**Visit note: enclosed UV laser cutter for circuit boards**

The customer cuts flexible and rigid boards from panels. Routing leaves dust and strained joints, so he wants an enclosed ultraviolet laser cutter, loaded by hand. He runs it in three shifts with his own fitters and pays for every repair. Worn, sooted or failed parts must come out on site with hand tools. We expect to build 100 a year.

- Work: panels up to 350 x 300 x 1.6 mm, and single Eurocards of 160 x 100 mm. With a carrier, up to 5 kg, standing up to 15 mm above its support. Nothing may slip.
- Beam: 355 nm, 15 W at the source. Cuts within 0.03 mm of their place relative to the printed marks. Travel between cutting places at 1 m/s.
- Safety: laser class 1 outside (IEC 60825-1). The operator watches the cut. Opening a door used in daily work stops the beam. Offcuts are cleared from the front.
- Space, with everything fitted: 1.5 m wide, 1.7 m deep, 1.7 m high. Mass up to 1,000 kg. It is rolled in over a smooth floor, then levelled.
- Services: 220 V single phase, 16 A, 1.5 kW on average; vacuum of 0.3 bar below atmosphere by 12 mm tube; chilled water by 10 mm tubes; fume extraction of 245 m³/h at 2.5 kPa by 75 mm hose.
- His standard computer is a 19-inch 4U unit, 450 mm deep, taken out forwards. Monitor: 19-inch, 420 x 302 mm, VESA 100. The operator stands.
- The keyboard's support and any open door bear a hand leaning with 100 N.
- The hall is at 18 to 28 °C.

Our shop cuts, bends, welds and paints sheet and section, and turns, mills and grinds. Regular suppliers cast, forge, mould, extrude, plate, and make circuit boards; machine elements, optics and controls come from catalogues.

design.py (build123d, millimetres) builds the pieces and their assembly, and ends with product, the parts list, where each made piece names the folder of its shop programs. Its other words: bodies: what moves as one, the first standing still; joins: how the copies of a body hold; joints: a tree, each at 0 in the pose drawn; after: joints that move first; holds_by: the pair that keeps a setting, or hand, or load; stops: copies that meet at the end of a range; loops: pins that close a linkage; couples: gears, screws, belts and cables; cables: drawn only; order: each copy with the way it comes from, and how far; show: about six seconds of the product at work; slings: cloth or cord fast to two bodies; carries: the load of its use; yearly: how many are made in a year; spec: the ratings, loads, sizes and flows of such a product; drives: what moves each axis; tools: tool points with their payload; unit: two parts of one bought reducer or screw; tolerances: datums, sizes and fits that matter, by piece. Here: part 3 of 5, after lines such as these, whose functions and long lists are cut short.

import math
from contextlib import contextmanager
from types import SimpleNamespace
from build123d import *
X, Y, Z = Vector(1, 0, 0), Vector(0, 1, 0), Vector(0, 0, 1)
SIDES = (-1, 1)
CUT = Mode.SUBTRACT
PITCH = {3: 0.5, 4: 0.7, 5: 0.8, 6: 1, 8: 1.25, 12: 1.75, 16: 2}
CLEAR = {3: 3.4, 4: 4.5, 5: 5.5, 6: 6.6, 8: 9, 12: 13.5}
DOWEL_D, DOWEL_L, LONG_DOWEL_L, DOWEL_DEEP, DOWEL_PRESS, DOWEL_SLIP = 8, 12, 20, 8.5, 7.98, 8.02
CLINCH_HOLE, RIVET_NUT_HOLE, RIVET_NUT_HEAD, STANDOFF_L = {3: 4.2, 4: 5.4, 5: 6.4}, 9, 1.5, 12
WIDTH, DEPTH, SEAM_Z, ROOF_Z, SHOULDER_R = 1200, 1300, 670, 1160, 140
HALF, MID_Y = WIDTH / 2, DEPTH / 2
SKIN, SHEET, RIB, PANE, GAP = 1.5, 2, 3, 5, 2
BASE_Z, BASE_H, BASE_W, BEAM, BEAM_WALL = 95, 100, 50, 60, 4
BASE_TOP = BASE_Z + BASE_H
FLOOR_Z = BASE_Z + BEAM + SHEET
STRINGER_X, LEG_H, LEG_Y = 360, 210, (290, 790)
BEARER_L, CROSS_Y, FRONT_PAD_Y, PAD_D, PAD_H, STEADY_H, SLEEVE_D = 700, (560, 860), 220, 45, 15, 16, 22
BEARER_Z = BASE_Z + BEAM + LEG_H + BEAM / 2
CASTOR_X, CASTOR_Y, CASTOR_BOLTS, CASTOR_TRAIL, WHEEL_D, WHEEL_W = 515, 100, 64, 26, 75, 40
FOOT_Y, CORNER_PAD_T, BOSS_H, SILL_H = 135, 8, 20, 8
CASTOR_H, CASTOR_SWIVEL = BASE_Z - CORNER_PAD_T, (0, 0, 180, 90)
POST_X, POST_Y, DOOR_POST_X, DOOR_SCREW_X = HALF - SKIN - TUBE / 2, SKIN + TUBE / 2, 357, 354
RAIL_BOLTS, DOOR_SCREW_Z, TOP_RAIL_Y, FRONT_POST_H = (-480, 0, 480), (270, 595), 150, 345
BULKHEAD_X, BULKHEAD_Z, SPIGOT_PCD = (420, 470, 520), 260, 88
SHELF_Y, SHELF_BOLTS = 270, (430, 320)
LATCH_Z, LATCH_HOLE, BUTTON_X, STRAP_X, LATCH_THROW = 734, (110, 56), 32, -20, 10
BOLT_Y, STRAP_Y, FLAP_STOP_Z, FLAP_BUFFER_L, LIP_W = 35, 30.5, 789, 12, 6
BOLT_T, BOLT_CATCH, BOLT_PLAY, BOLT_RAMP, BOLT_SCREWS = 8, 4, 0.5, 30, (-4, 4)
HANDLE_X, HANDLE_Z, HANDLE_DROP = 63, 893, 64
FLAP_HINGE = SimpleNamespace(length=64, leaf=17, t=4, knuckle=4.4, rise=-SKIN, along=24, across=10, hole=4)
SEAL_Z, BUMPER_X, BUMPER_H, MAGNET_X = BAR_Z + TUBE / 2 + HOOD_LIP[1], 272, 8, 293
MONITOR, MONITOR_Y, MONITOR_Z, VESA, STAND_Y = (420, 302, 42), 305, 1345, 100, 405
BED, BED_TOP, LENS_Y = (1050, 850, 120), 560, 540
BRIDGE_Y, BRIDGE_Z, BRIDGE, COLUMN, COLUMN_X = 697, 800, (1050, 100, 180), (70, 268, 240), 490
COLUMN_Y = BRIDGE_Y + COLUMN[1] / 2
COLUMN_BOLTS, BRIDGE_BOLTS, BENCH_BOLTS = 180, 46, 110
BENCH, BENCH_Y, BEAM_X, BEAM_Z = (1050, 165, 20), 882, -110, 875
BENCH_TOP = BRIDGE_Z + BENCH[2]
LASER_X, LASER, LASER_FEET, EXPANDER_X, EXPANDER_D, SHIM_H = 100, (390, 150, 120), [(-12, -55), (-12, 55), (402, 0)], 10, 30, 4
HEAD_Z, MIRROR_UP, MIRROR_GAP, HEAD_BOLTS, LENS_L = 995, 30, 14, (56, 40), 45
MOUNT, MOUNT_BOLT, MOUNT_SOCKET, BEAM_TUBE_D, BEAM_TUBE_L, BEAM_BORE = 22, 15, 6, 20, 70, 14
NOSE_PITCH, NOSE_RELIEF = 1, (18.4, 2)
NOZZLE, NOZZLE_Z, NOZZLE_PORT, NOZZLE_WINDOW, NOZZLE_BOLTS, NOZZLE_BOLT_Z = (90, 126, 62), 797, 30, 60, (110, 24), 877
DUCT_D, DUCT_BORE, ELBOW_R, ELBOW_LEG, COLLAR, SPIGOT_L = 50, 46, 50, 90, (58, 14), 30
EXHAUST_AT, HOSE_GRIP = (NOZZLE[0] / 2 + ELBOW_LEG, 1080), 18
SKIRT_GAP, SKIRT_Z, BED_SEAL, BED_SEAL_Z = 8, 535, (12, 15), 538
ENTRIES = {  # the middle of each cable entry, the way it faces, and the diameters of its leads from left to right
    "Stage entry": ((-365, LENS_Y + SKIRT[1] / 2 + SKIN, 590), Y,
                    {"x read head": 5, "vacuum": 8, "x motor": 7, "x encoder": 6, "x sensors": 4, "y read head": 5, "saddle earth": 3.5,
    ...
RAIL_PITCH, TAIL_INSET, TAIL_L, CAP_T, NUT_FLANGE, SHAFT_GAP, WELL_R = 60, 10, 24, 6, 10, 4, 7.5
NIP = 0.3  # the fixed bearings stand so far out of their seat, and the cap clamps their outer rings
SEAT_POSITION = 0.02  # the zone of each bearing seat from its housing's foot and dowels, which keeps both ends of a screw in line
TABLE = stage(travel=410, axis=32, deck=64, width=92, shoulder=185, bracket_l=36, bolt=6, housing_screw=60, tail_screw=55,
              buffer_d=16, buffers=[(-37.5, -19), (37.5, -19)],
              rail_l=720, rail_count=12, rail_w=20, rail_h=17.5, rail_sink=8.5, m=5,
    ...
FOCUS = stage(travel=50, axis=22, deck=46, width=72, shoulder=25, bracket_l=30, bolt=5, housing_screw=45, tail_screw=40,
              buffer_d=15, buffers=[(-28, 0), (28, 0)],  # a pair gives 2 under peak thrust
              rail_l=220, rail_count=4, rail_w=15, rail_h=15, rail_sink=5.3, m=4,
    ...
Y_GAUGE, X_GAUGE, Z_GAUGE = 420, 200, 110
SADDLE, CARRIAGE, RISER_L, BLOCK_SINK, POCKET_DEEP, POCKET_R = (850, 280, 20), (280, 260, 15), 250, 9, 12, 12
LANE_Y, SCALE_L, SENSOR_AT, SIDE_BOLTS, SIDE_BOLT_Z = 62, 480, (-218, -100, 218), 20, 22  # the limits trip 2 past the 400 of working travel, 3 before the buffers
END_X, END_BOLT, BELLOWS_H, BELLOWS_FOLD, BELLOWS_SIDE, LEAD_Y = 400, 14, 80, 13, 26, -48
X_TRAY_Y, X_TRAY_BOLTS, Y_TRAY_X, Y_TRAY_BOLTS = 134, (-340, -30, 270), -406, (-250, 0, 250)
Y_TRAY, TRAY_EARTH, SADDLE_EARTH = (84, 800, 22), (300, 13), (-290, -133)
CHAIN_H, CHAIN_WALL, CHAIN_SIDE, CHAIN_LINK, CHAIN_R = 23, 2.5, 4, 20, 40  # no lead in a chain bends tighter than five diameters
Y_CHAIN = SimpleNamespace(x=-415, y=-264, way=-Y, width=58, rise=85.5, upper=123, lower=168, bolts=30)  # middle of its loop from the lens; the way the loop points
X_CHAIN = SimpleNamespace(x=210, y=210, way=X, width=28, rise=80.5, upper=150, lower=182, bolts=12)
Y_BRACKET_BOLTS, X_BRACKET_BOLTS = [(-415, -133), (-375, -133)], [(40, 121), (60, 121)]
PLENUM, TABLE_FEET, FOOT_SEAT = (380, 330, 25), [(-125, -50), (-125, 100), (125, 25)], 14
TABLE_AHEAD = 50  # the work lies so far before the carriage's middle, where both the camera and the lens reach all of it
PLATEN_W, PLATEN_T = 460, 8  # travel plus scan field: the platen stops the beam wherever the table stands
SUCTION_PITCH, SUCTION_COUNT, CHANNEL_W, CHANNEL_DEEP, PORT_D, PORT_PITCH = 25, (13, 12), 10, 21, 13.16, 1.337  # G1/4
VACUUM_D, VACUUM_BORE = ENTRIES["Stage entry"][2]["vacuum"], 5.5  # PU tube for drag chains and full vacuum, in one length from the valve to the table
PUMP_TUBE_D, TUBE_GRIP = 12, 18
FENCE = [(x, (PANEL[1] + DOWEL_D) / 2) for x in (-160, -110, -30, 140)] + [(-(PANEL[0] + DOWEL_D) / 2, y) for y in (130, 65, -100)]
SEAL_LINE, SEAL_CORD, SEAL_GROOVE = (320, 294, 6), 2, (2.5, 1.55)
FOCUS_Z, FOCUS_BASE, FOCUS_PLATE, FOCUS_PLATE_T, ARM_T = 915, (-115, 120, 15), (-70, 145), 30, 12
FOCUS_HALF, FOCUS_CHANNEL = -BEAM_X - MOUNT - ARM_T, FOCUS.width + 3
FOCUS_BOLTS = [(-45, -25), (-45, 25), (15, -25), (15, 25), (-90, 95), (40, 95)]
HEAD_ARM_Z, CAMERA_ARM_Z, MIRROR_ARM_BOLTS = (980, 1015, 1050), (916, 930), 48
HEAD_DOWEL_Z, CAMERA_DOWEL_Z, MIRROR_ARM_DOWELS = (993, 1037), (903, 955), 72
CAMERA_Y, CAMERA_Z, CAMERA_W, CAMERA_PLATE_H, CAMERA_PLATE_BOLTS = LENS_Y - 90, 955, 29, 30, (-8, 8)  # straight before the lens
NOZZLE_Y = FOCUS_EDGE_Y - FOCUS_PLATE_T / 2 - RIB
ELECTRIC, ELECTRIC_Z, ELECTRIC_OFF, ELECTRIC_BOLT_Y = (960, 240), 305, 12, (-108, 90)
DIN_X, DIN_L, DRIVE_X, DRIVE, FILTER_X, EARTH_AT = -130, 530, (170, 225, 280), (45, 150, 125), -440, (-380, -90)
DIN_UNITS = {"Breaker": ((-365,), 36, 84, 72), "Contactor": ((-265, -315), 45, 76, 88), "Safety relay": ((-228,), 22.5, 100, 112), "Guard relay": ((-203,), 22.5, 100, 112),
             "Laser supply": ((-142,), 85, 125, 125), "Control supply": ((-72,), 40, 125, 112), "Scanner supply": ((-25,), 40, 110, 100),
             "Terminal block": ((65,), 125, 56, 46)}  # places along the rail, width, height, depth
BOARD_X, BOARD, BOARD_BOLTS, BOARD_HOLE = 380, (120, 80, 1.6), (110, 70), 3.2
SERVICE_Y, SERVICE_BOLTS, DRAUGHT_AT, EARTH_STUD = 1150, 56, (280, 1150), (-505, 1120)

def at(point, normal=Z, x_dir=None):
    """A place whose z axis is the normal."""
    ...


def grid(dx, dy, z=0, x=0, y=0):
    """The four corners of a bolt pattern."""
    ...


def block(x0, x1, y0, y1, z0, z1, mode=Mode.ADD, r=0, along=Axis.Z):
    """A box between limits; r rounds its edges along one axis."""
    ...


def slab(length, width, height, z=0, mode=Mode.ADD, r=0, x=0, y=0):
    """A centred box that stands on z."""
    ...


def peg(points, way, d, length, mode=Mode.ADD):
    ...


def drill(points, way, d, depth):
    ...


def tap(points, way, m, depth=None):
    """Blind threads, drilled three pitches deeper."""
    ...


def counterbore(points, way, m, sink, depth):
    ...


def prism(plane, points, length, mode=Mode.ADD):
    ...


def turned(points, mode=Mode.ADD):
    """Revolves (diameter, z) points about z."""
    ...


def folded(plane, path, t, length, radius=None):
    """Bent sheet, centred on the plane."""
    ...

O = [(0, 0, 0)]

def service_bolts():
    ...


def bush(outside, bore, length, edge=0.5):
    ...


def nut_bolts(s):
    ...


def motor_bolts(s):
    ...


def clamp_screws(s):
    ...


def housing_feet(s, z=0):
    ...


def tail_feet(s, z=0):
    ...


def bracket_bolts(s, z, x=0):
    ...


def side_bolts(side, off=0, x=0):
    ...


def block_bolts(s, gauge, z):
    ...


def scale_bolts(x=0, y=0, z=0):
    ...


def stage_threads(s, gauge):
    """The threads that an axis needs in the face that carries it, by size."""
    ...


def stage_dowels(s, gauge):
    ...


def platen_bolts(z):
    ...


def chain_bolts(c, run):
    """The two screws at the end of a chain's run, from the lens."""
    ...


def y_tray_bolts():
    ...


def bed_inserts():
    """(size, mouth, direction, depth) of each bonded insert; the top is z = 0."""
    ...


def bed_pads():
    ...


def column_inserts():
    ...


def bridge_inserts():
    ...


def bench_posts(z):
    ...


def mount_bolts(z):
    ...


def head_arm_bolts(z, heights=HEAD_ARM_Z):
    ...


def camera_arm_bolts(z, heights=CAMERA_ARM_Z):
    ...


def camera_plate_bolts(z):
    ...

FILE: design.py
def make_camera_plate():
    """The camera seats on z = 0."""
    with BuildPart() as part:
        block(-CAMERA_W / 2 - 2, FOCUS_HALF, -CAMERA_PLATE_H / 2, CAMERA_PLATE_H / 2, -ARM_T, 0)
        counterbore([(s * 10, 0, -ARM_T) for s in SIDES], Z, 3, 4, ARM_T)
        tap([(FOCUS_HALF, y, -ARM_T / 2) for y in CAMERA_PLATE_BOLTS], -X, 5, 15)
    return part.part


def make_camera():
    with BuildPart() as part:
        slab(CAMERA_W, CAMERA_W, 44, -18, r=2)
        turned([(0, -18), (25.4, -18), (25.4, -24), (28, -24), (28, -92), (60, -92), (60, -110), (36, -110), (24, -100), (0, -100)])  # C-mount lens and ring light
        drill([(s * 10, CAMERA_W / 2, 0) for s in SIDES], -Y, 3, 5)
    return part.part


def make_scan_head():
    """The lens seats on z = 0."""
    with BuildPart() as part:
        block(-50, 85, -50, 70, 0, 105, r=6)
        block(-45, 80, -45, 65, 6, 100, CUT, 3)
        block(-FOCUS_HALF, -50, MIRROR_GAP - 35, MIRROR_GAP + 35, 0, 2 * MIRROR_UP)
        block(-45, 18, -4, 32, MIRROR_UP + 22, MIRROR_UP + 36)  # clamps of the two motors
        block(22, 36, -45, 18, 12, MIRROR_UP + 17)
        drill([(0, MIRROR_GAP, MIRROR_UP + 22)], Z, 22, 14)
        drill([(22, 0, MIRROR_UP)], X, 22, 14)
        drill([(-FOCUS_HALF, MIRROR_GAP, MIRROR_UP)], X, 10, 32)
        drill(O, Z, 85, 6)  # M85 x 1
        drill([(-FOCUS_HALF, y, z) for y, z, _ in grid(*HEAD_BOLTS, 0, MIRROR_GAP, MIRROR_UP)], X, 5, 16)
        block(-56, -50, -14, 40, 78, 92, r=3, along=Axis.X)  # D-sub 25 socket
    return part.part


def make_galvo():
    """The mirror's middle is at the origin."""
    with BuildPart() as part:
        turned([(4.06, 18), (22, 18), (22, 56), (30, 56), (30, 68), (0, 68), (0, 62), (4.06, 62), (4.06, 50.1), (8.6, 50.1), (8.6, 23.9), (4.06, 23.9)])
    return part.part


def make_galvo_mirror():
    with BuildPart() as part:
        turned([(0, 7), (4, 7), (4, 24), (8, 24), (8, 50), (4, 50), (4, 61), (0, 61)])
        prism(Plane.XZ.offset(-0.75), [(-4, -9), (4, -9), (7, -5), (7, 5), (4, 9), (-4, 9), (-7, 5), (-7, -5)], 1.5)
    return part.part


def make_galvo_driver():
    with BuildPart() as part:
        slab(54, 70, 4)  # heat spreader
        slab(54, 70, 1.6, 7)
        peg(grid(46, 62, 4), Z, 5, 3)
        slab(16, 16, 2, 8.6, y=10)
        slab(30, 8, 9, 8.6, y=-26)
        peg([(s * 16, -8, 8.6) for s in SIDES], Z, 10, 12)
    return part.part


def make_lens():
    with BuildPart() as part:
        turned([(50, 5), (85, 5), (85, 0), (89.9, 0), (89.9, -LENS_L), (72, -LENS_L), (72, 3 - LENS_L), (78, 3 - LENS_L), (78, -20), (50, -6)])  # a ring retains the cover glass
    return part.part


def make_lens_glass():
    with BuildPart() as part:
        turned([(0, -6), (50, -6), (78, -20), (78, 3 - LENS_L), (0, 3 - LENS_L)])
    return part.part


def nozzle_bolts(z=0):
    return grid(*NOZZLE_BOLTS, z, y=NOZZLE_BOLT_Z - NOZZLE_Z)


def make_nozzle_plate():  # the nozzle's back, by which it hangs on the focus plate, clear of the lens
    half, high, _ = nozzle_bolts()[-1]
    with BuildPart() as part:
        block(-half - 9, half + 9, 0, high + 9, 0, RIB, r=3)
        drill(nozzle_bolts(), Z, CLEAR[5], RIB)
    return part.part


def make_nozzle():  # the air drawn down through its window keeps the fume off the lens
    """The origin lies on the lens axis, in the mouth."""
    (width, length, high), back = NOZZLE, NOZZLE_Y - LENS_Y
    fore, side_l = back - length, length - 2 * SKIN
    with BuildPart() as part:
        folded(Plane.XZ.offset(side_l / 2 - back), [(width / 2, 0), (width / 2, high), (-width / 2, high), (-width / 2, 0)], SKIN, side_l)
        folded(Plane.YZ, [(0, high), (fore, high), (fore, 0)], SKIN, width - 6 * SKIN)
        slab(NOZZLE_WINDOW, NOZZLE_WINDOW, SKIN, high - SKIN, CUT, 6)
        drill([(width / 2, 0, NOZZLE_PORT)], -X, DUCT_BORE, SKIN)
    return part.part


def make_elbow():
    with BuildPart() as part:
        with BuildLine(Plane.XZ) as path:
            leg = Line((0, 0), (ELBOW_LEG - ELBOW_R, 0))
            JernArc(leg @ 1, leg % 1, ELBOW_R, 90)
        with BuildSketch(Plane.YZ):
            Circle(DUCT_D / 2)
            Circle(DUCT_BORE / 2, mode=CUT)
        sweep(path=path.line)
    return part.part


def make_hose_spigot():
    d, high = COLLAR
    with BuildPart() as part:
        turned([(DUCT_BORE, 0), (d, 0), (d, high), (DUCT_D, high), (DUCT_D, high + SPIGOT_L - 1), (DUCT_D - 2, high + SPIGOT_L), (DUCT_BORE, high + SPIGOT_L)])
        drill([(0, d / 2, high / 2)], -Y, 5, d / 4)  # pressure tap: ahead of the hose there is suction only while air flows
    return part.part


# ---------------------------------------------------------------- electrics

def electric_bolts(z=0):
    return [(MID_Y - y, up, z) for y in LEG_Y for up in ELECTRIC_BOLT_Y]


def din_bolts(z=0, x=0):
    return [(x + k * (DIN_L / 2 - 10), 0, z) for k in (-1, 0, 1)]


def unit_bolts(z=0):
    """Screws of the drives and the filter."""
    return [(x, s * (DRIVE[1] / 2 + 7), z) for x in DRIVE_X for s in SIDES] + [(FILTER_X, s * 52, z) for s in SIDES]


def board_bolts(z=0, x=0):
    return grid(*BOARD_BOLTS, z, x) + [(x, s * BOARD_BOLTS[1] / 2, z) for s in SIDES]


def make_electric_plate():
    with BuildPart() as part:
        slab(*ELECTRIC, SHEET, -SHEET, r=5)
        drill(electric_bolts(), -Z, 7, SHEET)
        drill(din_bolts(x=DIN_X) + unit_bolts(), -Z, CLINCH_HOLE[4], SHEET)
        drill([EARTH_AT], -Z, CLEAR[5], SHEET)
        drill(board_bolts(x=BOARD_X), -Z, CLINCH_HOLE[3], SHEET)
    return part.part


def make_plate_boss():
    with BuildPart() as part:
        bush(15, 6, ELECTRIC_OFF)
    return part.part


def make_din_rail():  # EN 60715, 35 x 7.5
    half = [(13.5, 0), (13.5, 6.5), (17.5, 6.5), (17.5, 7.5), (12.5, 7.5), (12.5, 1)]
    with BuildPart() as part:
        prism(Plane.YZ.offset(-DIN_L / 2), half + [(-y, z) for y, z in half[::-1]], DIN_L)
        drill(din_bolts(), Z, CLEAR[4], 1)
    return part.part


def make_din_unit(name):
    _, w, h, d = DIN_UNITS[name]
    with BuildPart() as part:
        slab(w, h, d - 18, 4)
        slab(w, h - 30, 14, d - 14)
        slab(w, 35, 1, 6.5, CUT)
        slab(w, 31, 2.5, 4, CUT)
        with Locations((0, 0, d - 14)), GridLocations(9, h - 15, int(w // 10), 2):  # terminal screws
            Hole(2.7, 4)
    return part.part


def make_servo_drive():
    w, h, d = DRIVE
    with BuildPart() as part:
        slab(w, h + 26, 3)
        slab(w, h, d - 10, r=2)
        for x, y, length in ((-10, -35, 55), (10, -45, 22), (10, 5, 45), (0, 55, 14)):  # motor, encoder and command sockets; display
            slab(12, length, 10, d - 10, x=x, y=y)
        drill([(0, s * (h / 2 + 7)) for s in SIDES], Z, CLEAR[4], 3)
    return part.part


def make_mains_filter():
    with BuildPart() as part:
        slab(50, 116, 3, r=4)
        slab(50, 88, 45, r=4)
        drill([(0, s * 52) for s in SIDES], Z, CLEAR[4], 3)
    return part.part


def make_earth_tag():
    with BuildPart() as part:
        peg(O, Z, 10, 1)
        block(-18, 0, -2.5, 2.5, 0, 1)
        block(-18, -9, -2.5, 2.5, 0, 5)
        drill(O, Z, 5.3, 1)
    return part.part


def make_output_board():
    with BuildPart() as part:
        slab(*BOARD)
        drill(board_bolts(), Z, BOARD_HOLE, BOARD[2])
    return part.part


def make_service_unit(d, bore):
    """A valve or switch on its foot, with its ports along y and its coil or head on top."""
    port = BULKHEAD_Z - FLOOR_Z
    with BuildPart() as part:
        slab(30, SERVICE_BOLTS + 14, 3, r=3)
        slab(4, 36, port - 14)
        slab(28, 40, 28, port - 14, r=3)
        peg([(0, 0, port + 14)], Z, d, 34)
        drill([(0, -20, port)], Y, bore, 40)
        drill([(0, s * SERVICE_BOLTS / 2) for s in SIDES], Z, CLEAR[4], 3)
    return part.part


# ---------------------------------------------------------------- pieces

PIECES = {}
S235, DC01, GALVANISED, ALUMINIUM = "mild steel S235", "steel DC01", "galvanised steel DX51D", "aluminium 6061-T6"
WHITE, NAVY, MATT_BLACK = "#dde1df paint", "#10162f paint", "#15141c paint"


def made(material, finish, *names):
    for name in names:
        PIECES[name] = {"folder": name.lower().replace(" ", "_"), "material": material, "finish": finish}


def bought(name, sold_as, material, finish, grams, threads=None, **more):
    PIECES[name] = {"bought": sold_as, "material": material, "finish": finish, "grams": grams, **({"threads": threads} if threads else {}), **more}


def thread(male, d, points, way, length, pitch=None):
    return [{"male": male, "d": d, "pitch": pitch or PITCH[d], "from": list(Vector(p)), "to": list(Vector(p) + way * length)} for p in points]


made(S235, NAVY, "Base end rail", "Base side rail", "Stringer", "Leg", "Bearer", "Cross bearer", "Floor", "Corner pad", "Foot boss", "Bed pad", "Plate boss", "Sill")
made(S235, WHITE, "Corner post", "Front door post", "Rear door post", "Foot rail", "Waist rail", "Short rail", "Door rail", "Vent rebate", "Hatch rebate", "Backing plate",
     "Desk bracket", "Keyboard tray", "Monitor stand")
made(S235, MATT_BLACK, "Cross rail", "Hinge rail", "Top rail", "Front post", "Middle post", "Rear post", "Jamb", "Flap stop", "Flap lip", "Hood lip", "Hinge ledge",
     "Flap sill", "Flap cheek", "Flap rib", "Nozzle plate", "Hose spigot", "Tower plate", "Hood bar", "Hinge bar", "Hood rib", "Stop bar")
made(DC01, MATT_BLACK, "Seal ledge", "Side baffle", "Roof baffle", "Chamber floor", "Side skirt", "Front skirt", "Rear skirt", "Nozzle")
made(DC01, WHITE, "Left cover", "Right cover", "Front panel", "Rear door", "Louvre panel", "Plain hatch", "Window hatch", "Front shell", "Left side",
     "Right side", "Roof", "Back", "Hood skin", "Flap")
made(S235, "#8f9490 paint", "Rack plate")
made("ABS", "#c4c8c4 plastic", "Bezel")
made("acrylic", "#1c0650 clear", "Window")  # both panes: laser filter sheet, certified OD 6 or more at 355 nm to EN 12254 and IEC 60825-4
made("acrylic", "#d8691e plastic", "Side pane")

made("rubber", "black rubber", "Steady pad", "Window pad")
made(GALVANISED, "zinc steel", "Computer shelf", "Electric plate", "Y end plate", "X end plate", "X tray", "Y tray", "X chain bracket", "Y chain bracket", "Flag", "Latch strap")
made(S235, "zinc steel", "Latch bolt")
made("stainless steel 303", "stainless steel", "Strut post", "Shim", "Table bearing spacer", "Focus bearing spacer")
made(ALUMINIUM, "aluminium", "Saddle", "Carriage", "Riser", "Plenum", "Platen", "Focus base", "Focus plate", "Bench", "Exhaust spigot",
     *[f"{size} {piece}" for size in ("Table", "Focus") for piece in ("drive housing", "bearing cap", "tail housing", "nut bracket")])
made(ALUMINIUM, "black anodised aluminium", "Mirror post", "Expander holder", "Mirror arm", "Head arm", "Camera arm", "Camera plate", "Inner tube", "Outer tube", "Long tube", "Window clamp")

CASTOR = "low-profile swivel castor 75 x 40, 300 kg"
bought("Castor plate", CASTOR, "steel", "blackened steel", 250)
bought("Castor fork", CASTOR, "steel", "blackened steel", 290)
bought("Castor wheel", CASTOR, "PA6", "black plastic", 190)
bought("Levelling foot", "levelling foot M16 x 90, base 70, 800 kg", "steel", "blackened steel", 420, thread(True, 16, [(0, 0, 45)], Z, 90))
bought("Granite bed", f"granite surface plate 1050 x 850 x 120, grade 00, with inserts, pin holes jig-bored within {SEAT_POSITION}", "granite", "#26272a stone", 325000,
       [t for m, mouth, way, depth in bed_inserts() for t in thread(False, m, [mouth], way, depth)])
bought("Granite column", "granite block 268 x 240 x 70, grade 00, with inserts", "granite", "#26272a stone", 13700,
       [t for m, mouth, way, depth in column_inserts() for t in thread(False, m, [mouth], way, depth)])
bought("Granite beam", "granite parallel 1050 x 180 x 100, grade 00, with inserts", "granite", "#26272a stone", 57000,
       [t for m, mouth, way, depth in bridge_inserts() for t in thread(False, m, [mouth], way, depth)])
for size, s, motor, fixed, floating, grams in (
        ("Table", TABLE, "AC servo motor 220 V 400 W, 60 flange, 1.27 N m, 17-bit encoder", "7002", "6002", (1590, 300, 1200, 380, 95, 900, 350)),
        ("Focus", FOCUS, "AC servo motor 220 V 100 W, 40 flange, 0.32 N m, absolute encoder, 24 V power-off brake", "7000", "608", (320, 180, 135, 137, 25, 580, 120))):
    screw = f"ground ball screw and nut {s.screw_d} x {s.lead}, thread {s.thread} long"
    bought(f"{size} rail", f"profile rail {s.rail_w}, {s.rail_l} long", "bearing steel", "ground steel", grams[0])
    bought(f"{size} block", f"profile rail carriage {s.rail_w}, preloaded", "bearing steel", "ground steel", grams[1], thread(False, s.m, grid(*s.block_bolts, s.block_h), -Z, s.m + 1.5))
    bought(f"{size} ball screw", screw, "bearing steel", "bright steel", grams[2],
           thread(True, s.screw_d, O, Z, s.thread, s.lead) + thread(True, s.journal, [(0, 0, -s.journal_l)], Z, 14, 1))
    bought(f"{size} ball nut", screw, "bearing steel", "grey steel", grams[3], thread(False, s.screw_d, [(0, 0, -NUT_FLANGE)], Z, s.nut_l, s.lead))
    for ring in ("inner", "outer"):
        bought(f"{size} thrust {ring} ring", f"angular contact ball bearing {fixed} 2RS", "bearing steel", "ground steel", s.journal * (0.6 if ring == "inner" else 1.4))
        PIECES[f"{size} tail {ring} ring"] = {"bought": f"BEARING {floating}"}
    bought(f"{size} lock nut", f"self-locking bearing nut M{s.journal} x 1", "steel", "blackened steel", s.journal, thread(False, s.journal, O, Z, 8, 1))
    bought(f"{size} circlip", f"external circlip DIN 471, {s.tail} mm", "spring steel", "blackened steel", 0.045 * s.tail, flexible=True)
    bought(f"{size} coupling", f"clamping disc coupling {s.coupling_d}, bores {s.drive} and {s.shaft}", "aluminium", "aluminium", grams[4],
           thread(False, s.m - 1, [(x, -0.5, z) for x, _, z in clamp_screws(s)], -Y, s.coupling_d / 3))
    bought(f"{size} servo", motor, "aluminium", "black paint", grams[5])
    bought(f"{size} servo rotor", motor, "steel", "bright steel", grams[6])
    bought(f"{size} buffer", f"urethane stop buffer {s.buffer_d} x {s.buffer_l:g}, 90 Shore A, stud M4", "polyurethane", "#c98a2b plastic", 0.4 * s.buffer_d, thread(True, 4, O, -Z, 6))
bought("Scale", "linear scale on aluminium spar, 440 measuring length, 1 um", "aluminium", "aluminium", 190)
bought("Read head", "linear encoder read head 5 V, 1 um", "zinc", "dark grey paint", 45)
bought("Limit sensor", "flat inductive sensor 24 V, 4 mm", "PBT", "#e07a1f plastic", 12)
bought("Y bellows", "way bellows 472 x 80, coated fabric, 40 to 480 long", "fabric", "black fabric", 450)
bought("X bellows", "way bellows 252 x 80, coated fabric, 40 to 480 long", "fabric", "black fabric", 280)
bought("Y chain end", f"end bracket for drag chain 17 x 50, R{CHAIN_R}", "PA6", "black plastic", 6)
bought("X chain end", f"end bracket for drag chain 17 x 20, R{CHAIN_R}", "PA6", "black plastic", 4)
bought("Platen seal", "O-ring 385 x 2, NBR 70", "rubber", "black rubber", 5)
bought("Hose nipple", "hose nipple M5 for 4 mm bore", "brass", "brass", 3, thread(True, 5, O, -Z, 5))
bought("Vacuum fitting", f"push-in fitting G1/4 for {VACUUM_D} x {VACUUM_BORE} mm PU tube", "brass", "nickel", 30, thread(True, PORT_D, O, -Z, 9, PORT_PITCH))
bought("Elbow", "steel weld bend 50 x 2, 90 degrees, radius 50, with one long leg", S235, MATT_BLACK, 280)
bought("Work panel", "circuit panel 350 x 300 x 1.6", "FR4", "green plastic", 310, prop=True)
bought("Laser", "water-cooled 355 nm laser head, 15 W beam, 36 V 400 W", "aluminium", "aluminium", 14000,
       thread(False, 4, [(0, s * 18, BEAM_Z - BENCH_TOP - SHIM_H + 18) for s in SIDES], X, 12))
bought("Shutter", "laser safety shutter 24 V 5 W, spring closed", "aluminium", "red paint", 240)
bought("Expander", "beam expander 355 nm, 6 x", "aluminium", "black anodised aluminium", 150)
bought("Mirror mount", "right-angle kinematic mount with 355 nm mirror", "aluminium", "black anodised aluminium", 170,
       thread(False, BEAM_TUBE_D, [X * MOUNT], -X, MOUNT_SOCKET + 1, NOSE_PITCH) + thread(False, 4, [(MOUNT_BOLT, MOUNT, s * MOUNT_BOLT) for s in SIDES], -Y, 10))
bought("Turning mirror", "right-angle kinematic mount with 355 nm mirror", "glass", "chrome", 4)
SCANNER = "galvanometer scan head, 10 mm aperture, two motors with drivers, +-15 V 3 A"
bought("Scan head", SCANNER, "aluminium", "aluminium", 1250,
       thread(False, 85, O, Z, 6, 1) + thread(False, 5, [(-FOCUS_HALF, y, z) for y, z, _ in grid(*HEAD_BOLTS, 0, MIRROR_GAP, MIRROR_UP)], X, 16))
bought("Galvo motor", SCANNER, "steel", "bright steel", 130)
bought("Galvo mirror", SCANNER, "steel", "chrome", 13)
bought("Galvo driver", SCANNER, "FR4", "green plastic", 70)
bought("Lens", "f-theta lens 355 nm, f 160, M85 x 1, with cover glass", "aluminium", "black anodised aluminium", 330, thread(True, 85, O, Z, 5, 1))
bought("Lens glass", "f-theta lens 355 nm, f 160, M85 x 1, with cover glass", "glass", "clear", 280)
bought("Camera", "GigE camera 24 V 5 W with C-mount lens and ring light", "aluminium", "black anodised aluminium", 290, thread(False, 3, [(s * 10, CAMERA_W / 2, 0) for s in SIDES], -Y, 5))
bought("Din rail", "DIN rail 35 x 7.5, 530 long", "steel", "zinc steel", 180)
bought("Breaker", "two-pole circuit breaker 230 V C16, DIN clip", "PA6", "white plastic", 220)
bought("Contactor", "contactor 230 V 18 A, coil 24 V, DIN clip", "PA6", "dark grey plastic", 380)
bought("Safety relay", "two-channel safety relay 24 V, 2 NO and 2 NO delayed, manual reset, DIN clip", "PA6", "yellow plastic", 190)
bought("Guard relay", "two-channel safety relay 24 V, 3 NO and 2 NO delayed, automatic reset, DIN clip", "PA6", "yellow plastic", 190)
bought("Laser supply", "power supply 230 V to 36 V 480 W, DIN clip", "aluminium", "aluminium", 1500)
bought("Control supply", "power supply 230 V to 24 V 120 W, DIN clip", "aluminium", "aluminium", 600)
bought("Scanner supply", "power supply 230 V to +-15 V 100 W, DIN clip", "aluminium", "aluminium", 520)
bought("Terminal block", "terminal block, 24 ways, ten of them earth, 24 A, DIN clip", "PA6", "grey plastic", 260)
bought("Servo drive", "servo drive 220 V for 100 to 400 W, 2.8 A, 8.4 A peak, with safe torque off and built-in braking resistor", "ABS", "dark grey plastic", 900)
bought("Mains filter", "mains filter 250 V 16 A", "steel", "zinc steel", 320)
bought("Earth tag", "ring terminal M5, 2.5 mm2", "copper", "tin", 2)
bought("Lock washer", "toothed lock washer DIN 6797 A 5.3", "steel", "zinc steel", 0.3)
bought("Rivet nut", "blind rivet nut M6, flat head, sheet 3-5.5, steel", "steel", "zinc steel", 4.7, thread(False, 6, [(0, 0, -6.5)], -Z, 6.5), set=True)
bought("Vacuum valve", "solenoid valve 24 V 4 W with vacuum switch and dust filter, on bracket", "aluminium", "black plastic", 260)
bought("Flow switch", "coolant flow and temperature switch 24 V, on bracket", "brass", "brass", 280)
bought("Draught switch", "exhaust pressure switch 24 V, low and high set points, on bracket", "PA6", "grey plastic", 120)
bought("Fan", "axial fan 120 x 120 x 25, ribbed frame, 24 V 3 W, 135 m3/h", "PBT", "black plastic", 160)
BUTTON_THREAD, GLAND_THREAD = thread(True, 22, O, -Z, 13, 1.5), thread(True, 20, O, -Z, 14, 1.5)
bought("Isolator", "lockable two-pole main switch 230 V 20 A, 22 mm", "PA6", "red plastic", 110, BUTTON_THREAD)
bought("Stop button", "latching mushroom emergency switch 24 V, 2 NC, with yellow plate", "PA6", "yellow plastic", 42, BUTTON_THREAD)
bought("Stop head", "latching mushroom emergency switch 24 V, 2 NC, with yellow plate", "PA6", "red plastic", 14)
bought("Reset button", "push button 22 mm, 24 V, 1 NO", "PA6", "blue plastic", 35, BUTTON_THREAD)
bought("Cable gland", "cable gland M20 x 1.5", "PA6", "black plastic", 12, GLAND_THREAD)
bought("Bulkhead union", "push-in bulkhead union M20 x 1.5 for 10 mm tube", "brass", "nickel", 45, GLAND_THREAD)
bought("Vacuum union", f"push-in reducing bulkhead union M20 x 1.5, {PUMP_TUBE_D} mm tube outside, {VACUUM_D} mm inside", "brass", "nickel", 42, GLAND_THREAD)
bought("Button nut", "panel nut M22 x 1.5", "PA6", "grey plastic", 3, thread(False, 22, O, Z, 6, 1.5))
bought("Gland nut", "panel nut M20 x 1.5", "brass", "nickel", 8, thread(False, 20, O, Z, 5, 1.5))
TOWER = "signal tower 50 mm, three LED tiers, 24 V 6 W, folding foot M22"
bought("Tower", TOWER, "ABS", "#c9cede plastic", 380, BUTTON_THREAD)
bought("Green lamp", TOWER, "PC", "#3fbf9c plastic", 35)
bought("Amber lamp", TOWER, "PC", "#f7d596 plastic", 35)
bought("Red lamp", TOWER, "PC", "#d9648c plastic", 35)
COMPUTER = "19 inch 4U industrial computer 230 V 300 W with motion, scanner and camera cards"
bought("Computer", COMPUTER, "steel", "#a6aaa5 paint", 14000)
bought("Computer pane", COMPUTER, "PC", "#1c1a33 plastic", 150)
bought("Computer grip", COMPUTER, "ABS", "black plastic", 15)
bought("Monitor", "19 inch monitor 230 V 20 W, VESA 100", "ABS", "#1f2438 plastic", 2300, thread(False, 4, grid(VESA, VESA, -MONITOR[2]), Z, 10))
bought("Screen", "19 inch monitor 230 V 20 W, VESA 100", "glass", "#4a59b0 plastic", 500)
bought("Keyboard", "compact USB keyboard", "ABS", "black plastic", 330)
bought("Keys", "compact USB keyboard", "ABS", "#cfd3da plastic", 90)
bought("Mouse", "USB mouse", "ABS", "black plastic", 90)
bought("Cable grommet", "split membrane grommet 32 x 60", "rubber", "black rubber", 15)
for name, (_, _, leads) in ENTRIES.items():
    bought(name, f"split cable entry grommet 160 x 24, {len(leads)} ways to {max(leads.values())} mm", "rubber", "black rubber", 35)
bought("Air inlet", "light-tight darkroom louvre for a cut-out of 300 x 140", "ABS", "black plastic", 620)
bought("Handle", "drop bow handle, 126 centres, with grip", "stainless steel", "chrome", 170, thread(False, 5, [(s * HANDLE_X, 0, 0) for s in SIDES], Z, 10))
bought("Handle grip", "drop bow handle, 126 centres, with grip", "PA6", "black plastic", 35)
bought("Hood hinge fixed leaf", "butt hinge 60 x 52 x 2.5", "stainless steel", "stainless steel", 45)
bought("Hood hinge moving leaf", "butt hinge 60 x 52 x 2.5", "stainless steel", "stainless steel", 32)
for leaf, side in (("fixed", 1), ("moving", -1)):
    bought(f"Flap hinge {leaf} leaf", "rear-mounted hinge 64 x 34, tapped M4", "steel", "zinc steel", 25,
           thread(False, 4, [(s * FLAP_HINGE.along, side * FLAP_HINGE.across, 0) for s in SIDES], Z, FLAP_HINGE.t))
STRUT = "gas spring with eyes 6/15, stroke 60, length 185, 150 N"
bought("Gas spring tube", STRUT, S235, "black paint", 53)
bought("Gas spring rod", STRUT, "steel C35", "chrome", 27)
bought("Shoulder screw", "shoulder screw 6 x 10, M5, ISO 7379, 12.9", "steel", "blackened steel", 5.9, thread(True, 5, [(0, 0, -2.4)], -Z, 7.1))
bought("Guard switch", "coded magnetic safety switch 24 V, 2 NC", "PBT", "red plastic", 45)
bought("Hood actuator", "coded actuator for safety switch", "PBT", "red plastic", 40)
bought("Flap actuator", "coded actuator for safety switch", "PBT", "red plastic", 40)
bought("Hood seal", "self-adhesive soft PU foam tape 12 x 7", "foam", "black foam", 4)
bought("Sill seal", "self-adhesive soft PU foam tape 12 x 11", "foam", "black foam", 6)
bought("Flap seal", "self-adhesive soft PU foam tape 8 x 9", "foam", "black foam", 4)
bought("Hinge seal", "self-adhesive soft PU foam tape 8 x 9", "foam", "black foam", 4)
bought("Bed seal", "self-adhesive soft PU foam tape 15 x 12", "foam", "black foam", 55)
bought("Waist gasket", "self-adhesive EPDM foam tape 18 x 2", "foam", "black foam", 6)
bought("Magnet", "pot magnet 16 x 7, stud M4, 30 N across 1 mm", "steel", "nickel", 11, thread(True, 4, O, -Z, 8))
bought("Door hanger", "keyhole button 10 x 9, neck 6, stud M4", "steel", "zinc steel", 3, thread(True, 4, O, -Z, 6))
bought("Flap buffer", "urethane buffer 10 x 12, tapped M4", "polyurethane", "black plastic", 3, thread(False, 4, O, Z, 8))
bought("Latch body", "flush spring latch 124 x 68 with finger pull", "zinc", "#d0d3d3 paint", 260, thread(False, 4, [(STRAP_X, s * 12, -30) for s in SIDES], Z, 9))
bought("Latch button", "flush spring latch 124 x 68 with finger pull", "PA6", "black plastic", 22, thread(False, 3, [(BUTTON_X, y, -BOLT_Y) for y in BOLT_SCREWS], Z, 10))
for length in (16, 30):
    bought(f"Weld stud M5x{length}", f"weld stud M5 x {length}, ISO 13918 PT, steel 4.8", S235, "copper plated steel", 0.14 * length, thread(True, 5, [(0, 0, 2)], Z, length - 2))
PIECES.update({"Dowel": {"bought": f"ISO2338 {DOWEL_D}x{DOWEL_L}"}, "Long dowel": {"bought": f"ISO2338 {DOWEL_D}x{LONG_DOWEL_L}"},
               "Bumper": {"bought": f"FOOT 12x{BUMPER_H}"}, "Standoff": {"bought": f"STANDOFF M3x{STANDOFF_L}"},
               **{f"Nut M{m}": {"bought": f"ISO4032 M{m}"} for m in (4, 5, 16)},
               **{f"{name} M{m}": {"bought": f"{kind} M{m}"} for name, kind in (("Clinch nut", "CLINCH"), ("Washer", "ISO7089")) for m in (4, 5)}})
PIECES["Output board"] = {"folder": "output_board", "material": "FR4", "finish": "green plastic"}
PIECES["Hood skin"]["inside"] = PIECES["Flap"]["inside"] = MATT_BLACK
PIECES["Foot boss"]["threads"] = thread(False, 16, O, Z, BOSS_H)
for name in ("Inner tube", "Outer tube"):
    PIECES[name]["threads"] = thread(True, BEAM_TUBE_D, [(0, 0, -MOUNT_SOCKET)], Z, MOUNT_SOCKET - NOSE_RELIEF[1], NOSE_PITCH)


# ---------------------------------------------------------------- where each copy goes, in the order of assembly

PLACES, BODIES, JOINS, ORDER = {}, {"frame": []}, [], []
benches = [ORDER]  # the list of steps being written, and those that wait for it
HOME = Location()
SCREW_KINDS = {"Cap": "ISO4762", "Button": "ISO7380", "Set": "ISO4026"}


def up(place):
    return place.z_axis.direction


def copy_of(piece, place, body):
    PLACES.setdefault(piece, []).append(place)
    name = f"{piece}-{len(PLACES[piece])}"
    BODIES.setdefault(body, []).append(name)
    return name


def step(names, way, travel, then=()):
    """The copies come from that way; "then" are further moves on the way out."""
    way = way.normalized()
    motion = {"path": [list(move) for move in (way * travel, *then)]} if then else {"from": [round(v, 4) for v in way], "travel": travel}
    benches[-1].append({"put": names, **(motion if benches[-1] else {})})


def fit(piece, places, way=None, body="frame", travel=60, then=()):
    """Puts copies in, each from its own +z unless a way is given."""
    places = places if isinstance(places, list) else [places]
    names, ways = [copy_of(piece, place, body) for place in places], {}
    for name, place in zip(names, places):
        ways.setdefault(tuple(round(v, 4) + 0 for v in (up(place) if way is None else way)), []).append(name)
    for direction, batch in ways.items():
        step(batch, Vector(direction), travel, then)
    return names


def fit_unit(place, parts, way=None, travel=60, then=()):
    """Puts in the parts of one bought unit, given as {piece: body}."""
    names = [copy_of(piece, place, body) for piece, body in parts.items()]
    step(names, up(place) if way is None else way, travel, then)
    return names


def screws(kind, m, length, frame, points, normal=Z, body="frame", then=()):
    """Puts screws in; those of the axes, head, hood, flap, castors and fans get medium threadlocker."""
    piece = f"{kind} screw M{m}x{length}"
    PIECES[piece] = {"bought": f"{SCREW_KINDS[kind]} M{m}x{length}"}
    return fit(piece, [frame * at(p, normal) for p in points], body=body, travel=length + 5, then=then)


def join(how, names, *others):
    """Joins each copy to its partner in each list; a list of one is partner to all."""
    for other in others:
        count = max(len(names), len(other))
        JOINS.extend([names[k * len(names) // count], other[k * len(other) // count], how] for k in range(count))
    return names


@contextmanager
def aside(name, way, travel, then=()):
    """Builds a group on the bench, then puts it in."""
    benches.append([])
    yield
    steps = benches.pop()
    benches[-1].append({"group": name, "steps": steps})
    step([f"@{name}"], way, travel, then)


def wall(side, y, z):
    """On the outside of a side wall, with y up."""
    return at((side * HALF, y, z), X * side, Y * side)


def front(x, z, y=0):
    return at((x, y, z), -Y, X)


def rear(x, z):
    return at((x, DEPTH, z), Y, -X)


def clinch(m, frame, points, sheet, normal=-Z, body="frame"):
    """Self-clinching nuts in the far side of a sheet."""
    join("press", fit(f"Clinch nut M{m}", [frame * at(p, normal) for p in points], body=body), sheet)


def washers_and_nuts(m, places, body="frame"):
    fit(f"Washer M{m}", places, body=body)
    fit(f"Nut M{m}", [place * Pos(0, 0, m / 5) for place in places], body=body)


def fit_in_panel(place, nut, *parts):
    fit_unit(place, dict.fromkeys(parts, "frame"))
    fit(nut, place * at((0, 0, -SKIN), -Z), travel=55)


def fit_earth(place, sheet=0, body="frame"):
    """An earth point of its own on a bare patch, with a nut if it is in sheet; gives the end of its wire and the corner beyond."""
    fit("Lock washer", place, body=body)
    fit("Earth tag", place * Pos(0, 0, 0.6), body=body)
    screws("Cap", 5, 10, place, [(0, 0, 1.6)], body=body)
    if sheet:
        fit("Nut M5", place * at((0, 0, -sheet), -Z))
    return [(place * Pos(x, 0, 3.6)).position for x in (-18, -50)]


def fit_rivet_nuts(z, rails):
    join("crimp", fit("Rivet nut", [Pos(s * POST_X, MID_Y + y, z) for s in SIDES for y in RAIL_BOLTS]), rails)


def fit_long_dowels(frame, points, normal, base, body="frame"):
    """Driven through an arm into its base, before the arm's screws are tightened; the points lie on the arm's outer face."""
    join("press", fit("Long dowel", [frame * at(p, normal) * Pos(0, 0, -LONG_DOWEL_L) for p in points], body=body, travel=25), [base])


ENDS = (POST_Y, DEPTH - POST_Y)
PLATE_AT = at((-STRINGER_X - BEAM / 2 - ELECTRIC_OFF - SHEET, MID_Y, ELECTRIC_Z), -X, -Y)

# Base: MIG welded in a jig, then coated
side_rails = fit("Base side rail", [at((s * (HALF - BASE_W / 2), MID_Y, BASE_Z + BASE_H / 2), Z, Y * s) for s in SIDES])
end_rails = fit("Base end rail", [at((0, MID_Y + s * (MID_Y - BASE_W / 2), BASE_Z + BASE_H / 2), Z, X * -s) for s in SIDES], travel=120)
join("weld", end_rails, side_rails, side_rails[::-1])
stringers = join("weld", fit("Stringer", [at((s * STRINGER_X, MID_Y, BASE_Z + BEAM / 2), Z, Y) for s in SIDES], travel=120), end_rails, end_rails[::-1])
CORNERS = [(a, b) for a in SIDES for b in SIDES]
pads = join("weld", fit("Corner pad", [at((a * CASTOR_X, MID_Y - b * (MID_Y - CASTOR_Y), BASE_Z - CORNER_PAD_T / 2), Z * a * b, X * a) for a, b in CORNERS], -Z), stringers, side_rails)
FEET = [(a * STRINGER_X, MID_Y - b * (MID_Y - FOOT_Y)) for a, b in CORNERS]
join("weld", fit("Foot boss", [at((x, y, CASTOR_H), -Z) for x, y in FEET]), pads)
legs = join("weld", fit("Leg", [at((s * STRINGER_X, y, BASE_Z + BEAM + LEG_H / 2), X * s, Z) for s in SIDES for y in LEG_Y], Z), stringers)
with aside("floor", Z, 250):
    floor = fit("Floor", Pos(0, MID_Y, BASE_Z + BEAM))
    clinch(4, Pos(0, 0, BASE_Z + BEAM), grid(*SHELF_BOLTS, y=SHELF_Y) + service_bolts(), floor)
join("weld", floor, stringers)
bearers = join("weld", fit("Bearer", [at((s * STRINGER_X, LENS_Y, BEARER_Z), Z, Y) for s in SIDES]), legs)
crosses = join("weld", fit("Cross bearer", [Pos(0, y, BEARER_Z) for y in CROSS_Y], travel=80), bearers, bearers[::-1])
join("weld", fit("Bed pad", [Pos(x, y, BEARER_Z + BEAM / 2) for x, y in bed_pads()], travel=80), bearers + crosses[1:])
join("weld", fit("Plate boss", [PLATE_AT * Pos(p) for p in electric_bolts(-SHEET - ELECTRIC_OFF)], travel=20, then=[Z * 100]), [legs[0], bearers[0], legs[1], bearers[0]])
join("weld", fit("Sill", Pos(0, 0, BASE_TOP)), end_rails[:1])
fit_rivet_nuts(BASE_TOP, side_rails)
CASTORS = {k: Pos(a * CASTOR_X, MID_Y - b * (MID_Y - CASTOR_Y), CASTOR_H) * Rot(0, 0, CASTOR_SWIVEL[k - 1]) for k, (a, b) in enumerate(CORNERS, 1)}
for k, castor in CASTORS.items():
    fit_unit(castor, {"Castor plate": "frame", "Castor fork": f"castor {k}", "Castor wheel": f"wheel {k}"}, -Z)
    screws("Cap", 8, 12, castor, grid(CASTOR_BOLTS, CASTOR_BOLTS, -4), -Z, then=[Z * -100])
fit("Nut M16", [at((x, y, CASTOR_H - BOSS_H), -Z) for x, y in FEET])
fit("Levelling foot", [Pos(x, y, 0) for x, y in FEET], -Z, travel=140)
FRAME_TAG = fit_earth(at((*EARTH_STUD, FLOOR_Z), Z, -Y), SHEET)
fit("Computer shelf", Pos(0, SHELF_Y, FLOOR_Z), travel=100)
screws("Button", 4, 8, Pos(0, SHELF_Y, FLOOR_Z), grid(*SHELF_BOLTS, SHEET))
for piece, spot in (("Vacuum valve", (BULKHEAD_X[0], SERVICE_Y)), ("Flow switch", (BULKHEAD_X[1], SERVICE_Y)), ("Draught switch", DRAUGHT_AT)):
    fit(piece, Pos(*spot, FLOOR_Z))
screws("Button", 4, 8, Pos(0, 0, FLOOR_Z + 3), service_bolts())

# Granite bed on three steel pads, steadied by two rubber ones
join("glue", fit("Steady pad", [Pos(s * STRINGER_X, CROSS_Y[1], BEARER_Z + BEAM / 2) for s in SIDES]), bearers)
BED_AT = Pos(0, LENS_Y, BED_TOP)
bed = fit("Granite bed", BED_AT)
screws("Cap", 12, 100, Pos(0, 0, BEARER_Z - BEAM / 2), bed_pads(), -Z)
join("glue", fit("Bed seal", Pos(0, LENS_Y, BED_SEAL_Z)), bed)


def fit_axis(name, s, frame, gauge, fixed, moving):
    """Rails, blocks, screw, bearings and motor of one axis; gives the copies that its joint is described by."""
    size, spindle, run = "Table" if s is TABLE else "Focus", f"{name} screw", frame.x_axis.direction

    def on_axis(x, sense=1, y=0, z=0):
        return frame * at((x, y, s.axis + z), X * sense, Y)

    how, base = {"y": ("glue", "Granite bed-1"), "x": ("press", "Saddle-1"), "z": ("press", "Focus base-1")}[name]
    join(how, fit("Dowel", [frame * Pos(x, y, -DOWEL_DEEP) for x, y in stage_dowels(s, gauge)], body=fixed), [base])
    fit(f"{size} rail", [frame * Pos(0, side * gauge / 2) for side in SIDES], body=fixed)
    screws("Cap", s.m, 20, frame, [(x, side * gauge / 2, s.rail_h - s.rail_sink) for x in s.rail_holes for side in SIDES], body=fixed)
    for end in SIDES:
        fit(f"{size} block", [frame * Pos(end * s.block_at, side * gauge / 2) for side in SIDES], run, moving, s.rail_l)
    if s is TABLE:
        fit("Scale", frame * Pos(s.nut_at, -LANE_Y), body=fixed)
        screws("Cap", 4, 12, frame, scale_bolts(s.nut_at, -LANE_Y, 3.5), body=fixed)
        fit("Limit sensor", [frame * Pos(s.nut_at + x, LANE_Y) for x in SENSOR_AT], body=fixed)
        screws("Cap", 3, 10, frame * Pos(0, 0, 4), stage_threads(s, gauge)[3], body=fixed)
    nut_seat, flange, shoulder = s.nut_at - s.bracket_l / 2, s.shoulder + s.housing_l, s.shoulder - NIP
    with aside(f"{name} drive", up(frame), 80):
        fit(f"{size} drive housing", frame * Pos(s.shoulder, 0), body=fixed)
        for k in (2, 1):
            fit_unit(on_axis(shoulder + k * s.bearing_w, -1), {f"{size} thrust inner ring": spindle, f"{size} thrust outer ring": fixed})
        fit(f"{size} bearing cap", on_axis(shoulder, -1), body=fixed)
        screws("Cap", 4, 16, on_axis(shoulder, -1), grid(s.cap_bolts, s.cap_bolts, CAP_T), body=fixed)
        buffers = fit(f"{size} buffer", [on_axis(s.shoulder, -1, *p) for p in s.buffers], body=fixed)[:1]
        with aside(f"{name} screw and nut", -run, 100):
            screw, nut = copy_of(f"{size} ball screw", on_axis(shoulder, -1), spindle), copy_of(f"{size} ball nut", on_axis(nut_seat), moving)
            step([screw, nut], run, 0)
            bracket = fit(f"{size} nut bracket", frame * Pos(s.nut_at, 0), run, moving, s.thread + 40)
            screws("Cap", s.m, 20, on_axis(nut_seat - NUT_FLANGE, -1), nut_bolts(s), body=moving)
            if s is TABLE:
                fit("Read head", frame * Pos(s.nut_at, 0), body=moving)
                screws("Cap", 3, 30, frame, side_bolts(-1, 24, s.nut_at), -Y, moving)
                fit("Flag", frame * Pos(s.nut_at, 0), body=moving)
                screws("Cap", 3, 8, frame, side_bolts(1, SHEET, s.nut_at), Y, moving)
        fit(f"{size} bearing spacer", on_axis(shoulder + 2 * s.bearing_w), body=spindle, travel=90)
        fit(f"{size} lock nut", on_axis(shoulder + 2 * s.bearing_w + s.spacer_l), body=spindle, travel=90)
        coupling = fit(f"{size} coupling", on_axis(s.coupling_at), body=spindle, travel=90)
        motor = fit_unit(on_axis(flange), {f"{size} servo": fixed, f"{size} servo rotor": spindle})
        join("clamp", coupling, [screw], motor[1:])
        screws("Cap", s.m - 1, 4 * s.m - 8, PLACES[f"{size} coupling"][-1], clamp_screws(s), Y, spindle)
        screws("Cap", s.m, 16, on_axis(flange + 6), motor_bolts(s), body=fixed)
        rings = fit_unit(on_axis(shoulder - s.thread, -1), {f"{size} tail inner ring": spindle, f"{size} tail outer ring": fixed})
        join("press", rings[:1], [screw])
        join("snap", fit(f"{size} circlip", on_axis(shoulder - s.thread - s.tail_w, -1), body=spindle), [screw])
        with aside(f"{name} tail", -run, 60):
            fit(f"{size} tail housing", frame * Pos(s.tail_face, 0), body=fixed)
            buffers += fit(f"{size} buffer", [on_axis(s.tail_face, 1, *p) for p in s.buffers], body=fixed)[:1]
    screws("Cap", s.bolt, s.housing_screw, frame * Pos(s.shoulder, 0), housing_feet(s, s.housing_screw - 2 * s.bolt), body=fixed)
    screws("Cap", s.bolt, s.tail_screw, frame * Pos(s.tail_face, 0), tail_feet(s, s.tail_screw - 2 * s.bolt), body=fixed)
    plates = []
    if s is TABLE:
        plates = fit(f"{name.upper()} end plate", [frame * at((end * END_X, 0, 0), Z, X * end) for end in SIDES], body=fixed)
        screws("Cap", 4, 10, frame, grid(2 * (END_X + END_BOLT), gauge, SHEET), body=fixed)
        fit("Riser", [frame * Pos(0, side * gauge / 2, s.block_h) for side in SIDES], body=moving)
    return SimpleNamespace(name=name, s=s, frame=frame, fixed=fixed, moving=moving, spindle=spindle, run=list(run), at=list(on_axis(nut_seat).position),
                           screw=screw, nut=nut, bracket=bracket[0], buffers=buffers, motor=motor, plates=plates)


def fit_deck(axis, piece, place, gauge, t):
    """The plate that an axis of the table carries, and its two bellows."""
    deck, top = fit(piece, place, body=axis.moving), TABLE.deck + t
    screws("Cap", 5, t + 30, axis.frame, block_bolts(TABLE, gauge, top - BLOCK_SINK), body=axis.moving)
    screws("Cap", 6, t + 5, axis.frame, bracket_bolts(TABLE, top - 7, TABLE.nut_at), body=axis.moving)
    bellows = fit(f"{axis.name.upper()} bellows", [axis.frame * at((end * CARRIAGE[0] / 2, 0, 0), Z, X * end) for end in SIDES], body=axis.fixed, travel=100)
    join("glue", bellows, axis.plates, deck)  # by hook-and-loop tape, so that they come off for greasing
    return [[name, axis.fixed, axis.moving] for name in bellows]


def fit_chain_end(piece, c, run, z, screw, body):
    fit(piece, at((c.x, LENS_Y + c.y, z), Z, c.way) * Pos(CHAIN_LINK / 2 - run, 0), body=body)
    screws("Button", 4, screw, Pos(0, LENS_Y, z + CHAIN_WALL), chain_bolts(c, run), body=body)


# Y and X axes, vacuum table
SADDLE_Z = BED_TOP + TABLE.deck
SADDLE_TOP = SADDLE_Z + SADDLE[2]
CARRIAGE_Z = SADDLE_TOP + TABLE.deck
y_axis = fit_axis("y", TABLE, at((0, LENS_Y, BED_TOP), Z, Y), Y_GAUGE, "frame", "saddle")
with aside("y tray", Z, 60):
    fit("Y tray", BED_AT * Pos(Y_TRAY_X, 0))
    TRAY_TAG = fit_earth(BED_AT * at((Y_TRAY_X + Y_TRAY[0] / 2, *TRAY_EARTH), X, -Y), SKIN)
screws("Button", 4, 10, BED_AT * Pos(0, 0, SKIN), y_tray_bolts())
fit_chain_end("Y chain end", Y_CHAIN, Y_CHAIN.lower, BED_TOP + SKIN, 12, "frame")
SLINGS = fit_deck(y_axis, "Saddle", at((0, LENS_Y, SADDLE_Z), Z, -X), Y_GAUGE, SADDLE[2])
ON_SADDLE = Pos(0, LENS_Y, SADDLE_TOP)
SADDLE_TAG = fit_earth(ON_SADDLE * Pos(SADDLE_EARTH), body="saddle")
with aside("y chain bracket", -X, 100):
    clinch(4, ON_SADDLE, chain_bolts(Y_CHAIN, Y_CHAIN.upper), fit("Y chain bracket", ON_SADDLE * Pos(0, 0, RIB), body="saddle"), body="saddle")
screws("Button", 4, 12, ON_SADDLE * Pos(0, 0, RIB), Y_BRACKET_BOLTS, body="saddle")
fit_chain_end("Y chain end", Y_CHAIN, Y_CHAIN.upper, SADDLE_TOP + RIB, 8, "saddle")
x_axis = fit_axis("x", TABLE, at((0, LENS_Y, SADDLE_TOP), Z, -X), X_GAUGE, "saddle", "table")
with aside("x tray", Z, 60):
    clinch(4, ON_SADDLE, chain_bolts(X_CHAIN, X_CHAIN.lower), fit("X tray", ON_SADDLE * Pos(0, X_TRAY_Y), body="saddle"), body="saddle")
screws("Button", 4, 10, PLACES["X tray"][0], [(x, 0, SKIN) for x in X_TRAY_BOLTS], body="saddle")
fit_chain_end("X chain end", X_CHAIN, X_CHAIN.lower, SADDLE_TOP + SKIN, 6, "saddle")
SLINGS += fit_deck(x_axis, "Carriage", Pos(0, LENS_Y, CARRIAGE_Z), X_GAUGE, CARRIAGE[2])
ON_CARRIAGE = Pos(0, LENS_Y, CARRIAGE_Z + CARRIAGE[2])
with aside("x chain bracket", Z, 60):
    clinch(4, ON_CARRIAGE, chain_bolts(X_CHAIN, X_CHAIN.upper), fit("X chain bracket", ON_CARRIAGE * Pos(0, 0, RIB), body="table"), body="table")
screws("Button", 4, 12, ON_CARRIAGE * Pos(0, 0, RIB), X_BRACKET_BOLTS, body="table")
fit_chain_end("X chain end", X_CHAIN, X_CHAIN.upper, ON_CARRIAGE.position.Z + RIB, 8, "table")
PLENUM_AT = ON_CARRIAGE * Pos(0, -TABLE_AHEAD, SHIM_H)
PLATEN_AT, FITTING_AT = PLENUM_AT * Pos(0, 0, PLENUM[2]), PLENUM_AT * at((0, PLENUM[1] / 2, PLENUM[2] / 2), Y)
WORK_Y, TABLE_Z = LENS_Y - TABLE_AHEAD, PLATEN_AT.position.Z + PLATEN_T
fit("Shim", [PLENUM_AT * Pos(x, y, -SHIM_H) for x, y in TABLE_FEET], body="table")
with aside("plenum", Z, 60):
    fit("Plenum", PLENUM_AT, body="table")
    fit("Vacuum fitting", FITTING_AT, body="table")
screws("Cap", 6, 30, PLENUM_AT * Pos(0, 0, FOOT_SEAT), TABLE_FEET, body="table")  # their heads are bedded in sealant
fit("Platen seal", PLATEN_AT * Pos(0, 0, -SEAL_GROOVE[1]), body="table")
platen = fit("Platen", PLATEN_AT, body="table")
screws("Cap", 4, 12, PLATEN_AT, platen_bolts(PLATEN_T - 4.5), body="table")
join("press", fit("Dowel", [PLATEN_AT * Pos(x, y) for x, y in FENCE], body="table"), platen)

# Bridge and optical bench
fit("Granite column", [Pos(s * COLUMN_X, COLUMN_Y, BED_TOP) for s in SIDES])
for s in SIDES:
    screws("Cap", 12, 100, Pos(s * COLUMN_X, COLUMN_Y, BED_TOP - BED[2] + 44), [(0, k * COLUMN_BOLTS / 2) for k in SIDES], -Z, then=[Z * -50, X * s * 300])
BRIDGE_AT, BENCH_AT = Pos(0, BRIDGE_Y + BRIDGE[1] / 2, BRIDGE_Z), Pos(0, BENCH_Y, BRIDGE_Z)
fit("Granite beam", BRIDGE_AT)
screws("Cap", 12, 180, BRIDGE_AT, grid(2 * COLUMN_X, BRIDGE_BOLTS, BRIDGE[2] - 24))
MIRROR_PARTS = ("Mirror mount", "Turning mirror")
FIRST, SECOND, THIRD = at((BEAM_X, BENCH_Y, BEAM_Z), -Z, X), at((BEAM_X, LENS_Y + MIRROR_GAP, BEAM_Z), -X, Z), at((BEAM_X, LENS_Y + MIRROR_GAP, HEAD_Z + MIRROR_UP), -Y, -Z)
PORT = at((MOUNT, 0, 0), X)
with aside("bench", Z, 200):
    fit("Bench", BENCH_AT)
    fit("Mirror post", Pos(BEAM_X, BENCH_Y, BENCH_TOP))
    fit_unit(FIRST, dict.fromkeys(MIRROR_PARTS, "frame"), Z)
    screws("Cap", 4, 55, FIRST, mount_bolts(-MOUNT), -Z)
    fit("Inner tube", FIRST * PORT)
    fit("Expander holder", Pos(EXPANDER_X, BENCH_Y, BENCH_TOP))
    screws("Cap", 5, 30, BENCH_AT, bench_posts(0), -Z)
    fit("Expander", at((EXPANDER_X, BENCH_Y, BEAM_Z), X), travel=80)
    screws("Set", 4, 8, HOME, [(EXPANDER_X, BENCH_Y, BEAM_Z + 22.98)])
screws("Cap", 6, 25, BENCH_AT, grid(2 * COLUMN_X, BENCH_BOLTS, BENCH[2] - 7))
LASER_AT, SHUTTER_AT = Pos(LASER_X, BENCH_Y, BENCH_TOP + SHIM_H), at((LASER_X, BENCH_Y, BEAM_Z), -X, -Y)
fit("Shim", [LASER_AT * Pos(x, y, -SHIM_H) for x, y in LASER_FEET])
with aside("laser", Z, 200):
    fit("Laser", LASER_AT)
    fit("Shutter", SHUTTER_AT)
    screws("Cap", 4, 50, SHUTTER_AT, [(s * 18, 18, 40) for s in SIDES])
screws("Cap", 6, 30, LASER_AT * Pos(0, 0, 12), LASER_FEET)

# Focus axis and scan head
FOCUS_AT = at((0, BRIDGE_Y - FOCUS_BASE[2], FOCUS_Z), -Y, Z)
fit("Focus base", FOCUS_AT)
screws("Cap", 6, 20, FOCUS_AT * Pos(0, 0, -7), FOCUS_BOLTS)
z_axis = fit_axis("z", FOCUS, FOCUS_AT, Z_GAUGE, "frame", "head")
fit("Focus plate", FOCUS_AT * Pos(0, 0, FOCUS.block_h), body="head")
screws("Cap", 4, 25, FOCUS_AT, block_bolts(FOCUS, Z_GAUGE, FOCUS.block_h + FOCUS_PLATE_T - BLOCK_SINK), body="head")
screws("Cap", 5, 16, FOCUS_AT, bracket_bolts(FOCUS, FOCUS.block_h + FOCUS_PLATE_T - 6, FOCUS.nut_at), body="head")
fit("Long tube", FIRST * at((0, MOUNT - MOUNT_SOCKET, 0), Y), travel=260)
fit_unit(SECOND, dict.fromkeys(MIRROR_PARTS, "frame"), -Y)
fit("Mirror arm", SECOND * Pos(0, 0, MOUNT))
screws("Cap", 5, 25, HOME, [(BEAM_X - MOUNT - ARM_T, BRIDGE_Y - FOCUS_BASE[2] / 2, BEAM_Z + s * MIRROR_ARM_BOLTS / 2) for s in SIDES], -X)
fit_long_dowels(HOME, [(BEAM_X - MOUNT - ARM_T, BRIDGE_Y - FOCUS_BASE[2] / 2, BEAM_Z + s * MIRROR_ARM_DOWELS / 2) for s in SIDES], -X, "Focus base-1")
screws("Cap", 4, 55, SECOND, mount_bolts(-MOUNT), -Z)
fit("Inner tube", SECOND * PORT)
HEAD_AT, ARM_AT, CAMERA_AT = Pos(0, LENS_Y, HEAD_Z), at((-FOCUS_HALF, LENS_Y + MIRROR_GAP, HEAD_Z + MIRROR_UP), X), at((FOCUS_HALF, CAMERA_Y, CAMERA_Z), X)
with aside("scanner", Z, 250):
    fit("Head arm", ARM_AT, body="head")
    fit_unit(THIRD, dict.fromkeys(MIRROR_PARTS, "head"), -X)
    screws("Cap", 4, 16, ARM_AT, [(s * MOUNT_BOLT, -MOUNT_BOLT, -4.5) for s in SIDES], body="head")
    fit("Outer tube", THIRD * PORT, body="head")
    GALVOS = {"mirror 1": HEAD_AT * at((0, MIRROR_GAP, MIRROR_UP), Z, X - Y), "mirror 2": HEAD_AT * at((0, 0, MIRROR_UP), X, Y + Z)}
    step([copy_of("Scan head", HEAD_AT, "head"), *[copy_of("Galvo motor", place, "head") for place in GALVOS.values()],
          *[copy_of("Galvo mirror", place, body) for body, place in GALVOS.items()], *[copy_of("Galvo driver", HEAD_AT * front(x, 53, 65), "head") for x in (-14, 46)]], X, 40)
    screws("Cap", 5, 25, ARM_AT, grid(*HEAD_BOLTS, -ARM_T), -Z, "head")
    fit_unit(HEAD_AT, {"Lens": "head", "Lens glass": "head"}, -Z)
screws("Cap", 5, 25, ARM_AT, head_arm_bolts(-ARM_T), -Z, "head")
fit_long_dowels(ARM_AT, head_arm_bolts(-ARM_T, HEAD_DOWEL_Z), -Z, "Focus plate-1", "head")
NOZZLE_AT, SPIGOT_AT = front(0, NOZZLE_Z, NOZZLE_Y + RIB), at((EXHAUST_AT[0], LENS_Y, NOZZLE_Z + NOZZLE_PORT + ELBOW_R), Z, -Y)
NIPPLE_AT = SPIGOT_AT * at((0, COLLAR[0] / 2, COLLAR[1] / 2), Y)
with aside("nozzle", -Y, 200):  # TIG welded, then coated
    nozzle = fit("Nozzle", Pos(0, LENS_Y, NOZZLE_Z), body="head")
    join("weld", fit("Nozzle plate", NOZZLE_AT, Y, "head"), nozzle)
    elbow = join("weld", fit("Elbow", Pos(NOZZLE[0] / 2, LENS_Y, NOZZLE_Z + NOZZLE_PORT), X, "head"), nozzle)
    join("weld", fit("Hose spigot", SPIGOT_AT, body="head"), elbow)
    fit("Hose nipple", NIPPLE_AT, body="head")
screws("Cap", 5, 16, NOZZLE_AT, nozzle_bolts(RIB), body="head")
CAMERA_SEAT = front(0, CAMERA_Z, CAMERA_Y + CAMERA_W / 2)
with aside("camera", -Y, 200):
    fit("Camera plate", CAMERA_SEAT, body="head")
    fit("Camera", Pos(0, CAMERA_Y, CAMERA_Z), -Y, "head")
    screws("Cap", 3, 12, CAMERA_SEAT, [(s * 10, 0, 4 - ARM_T) for s in SIDES], -Z, "head")
    fit("Camera arm", CAMERA_AT, body="head")
    screws("Cap", 5, 25, CAMERA_AT, camera_plate_bolts(ARM_T), body="head")
screws("Cap", 5, 25, CAMERA_AT, camera_arm_bolts(ARM_T), body="head")
fit_long_dowels(CAMERA_AT, camera_arm_bolts(ARM_T, CAMERA_DOWEL_Z), Z, "Focus plate-1", "head")

# Electrical plate, wired on the bench
OVER_BASE = [Z * 15, X * -300]
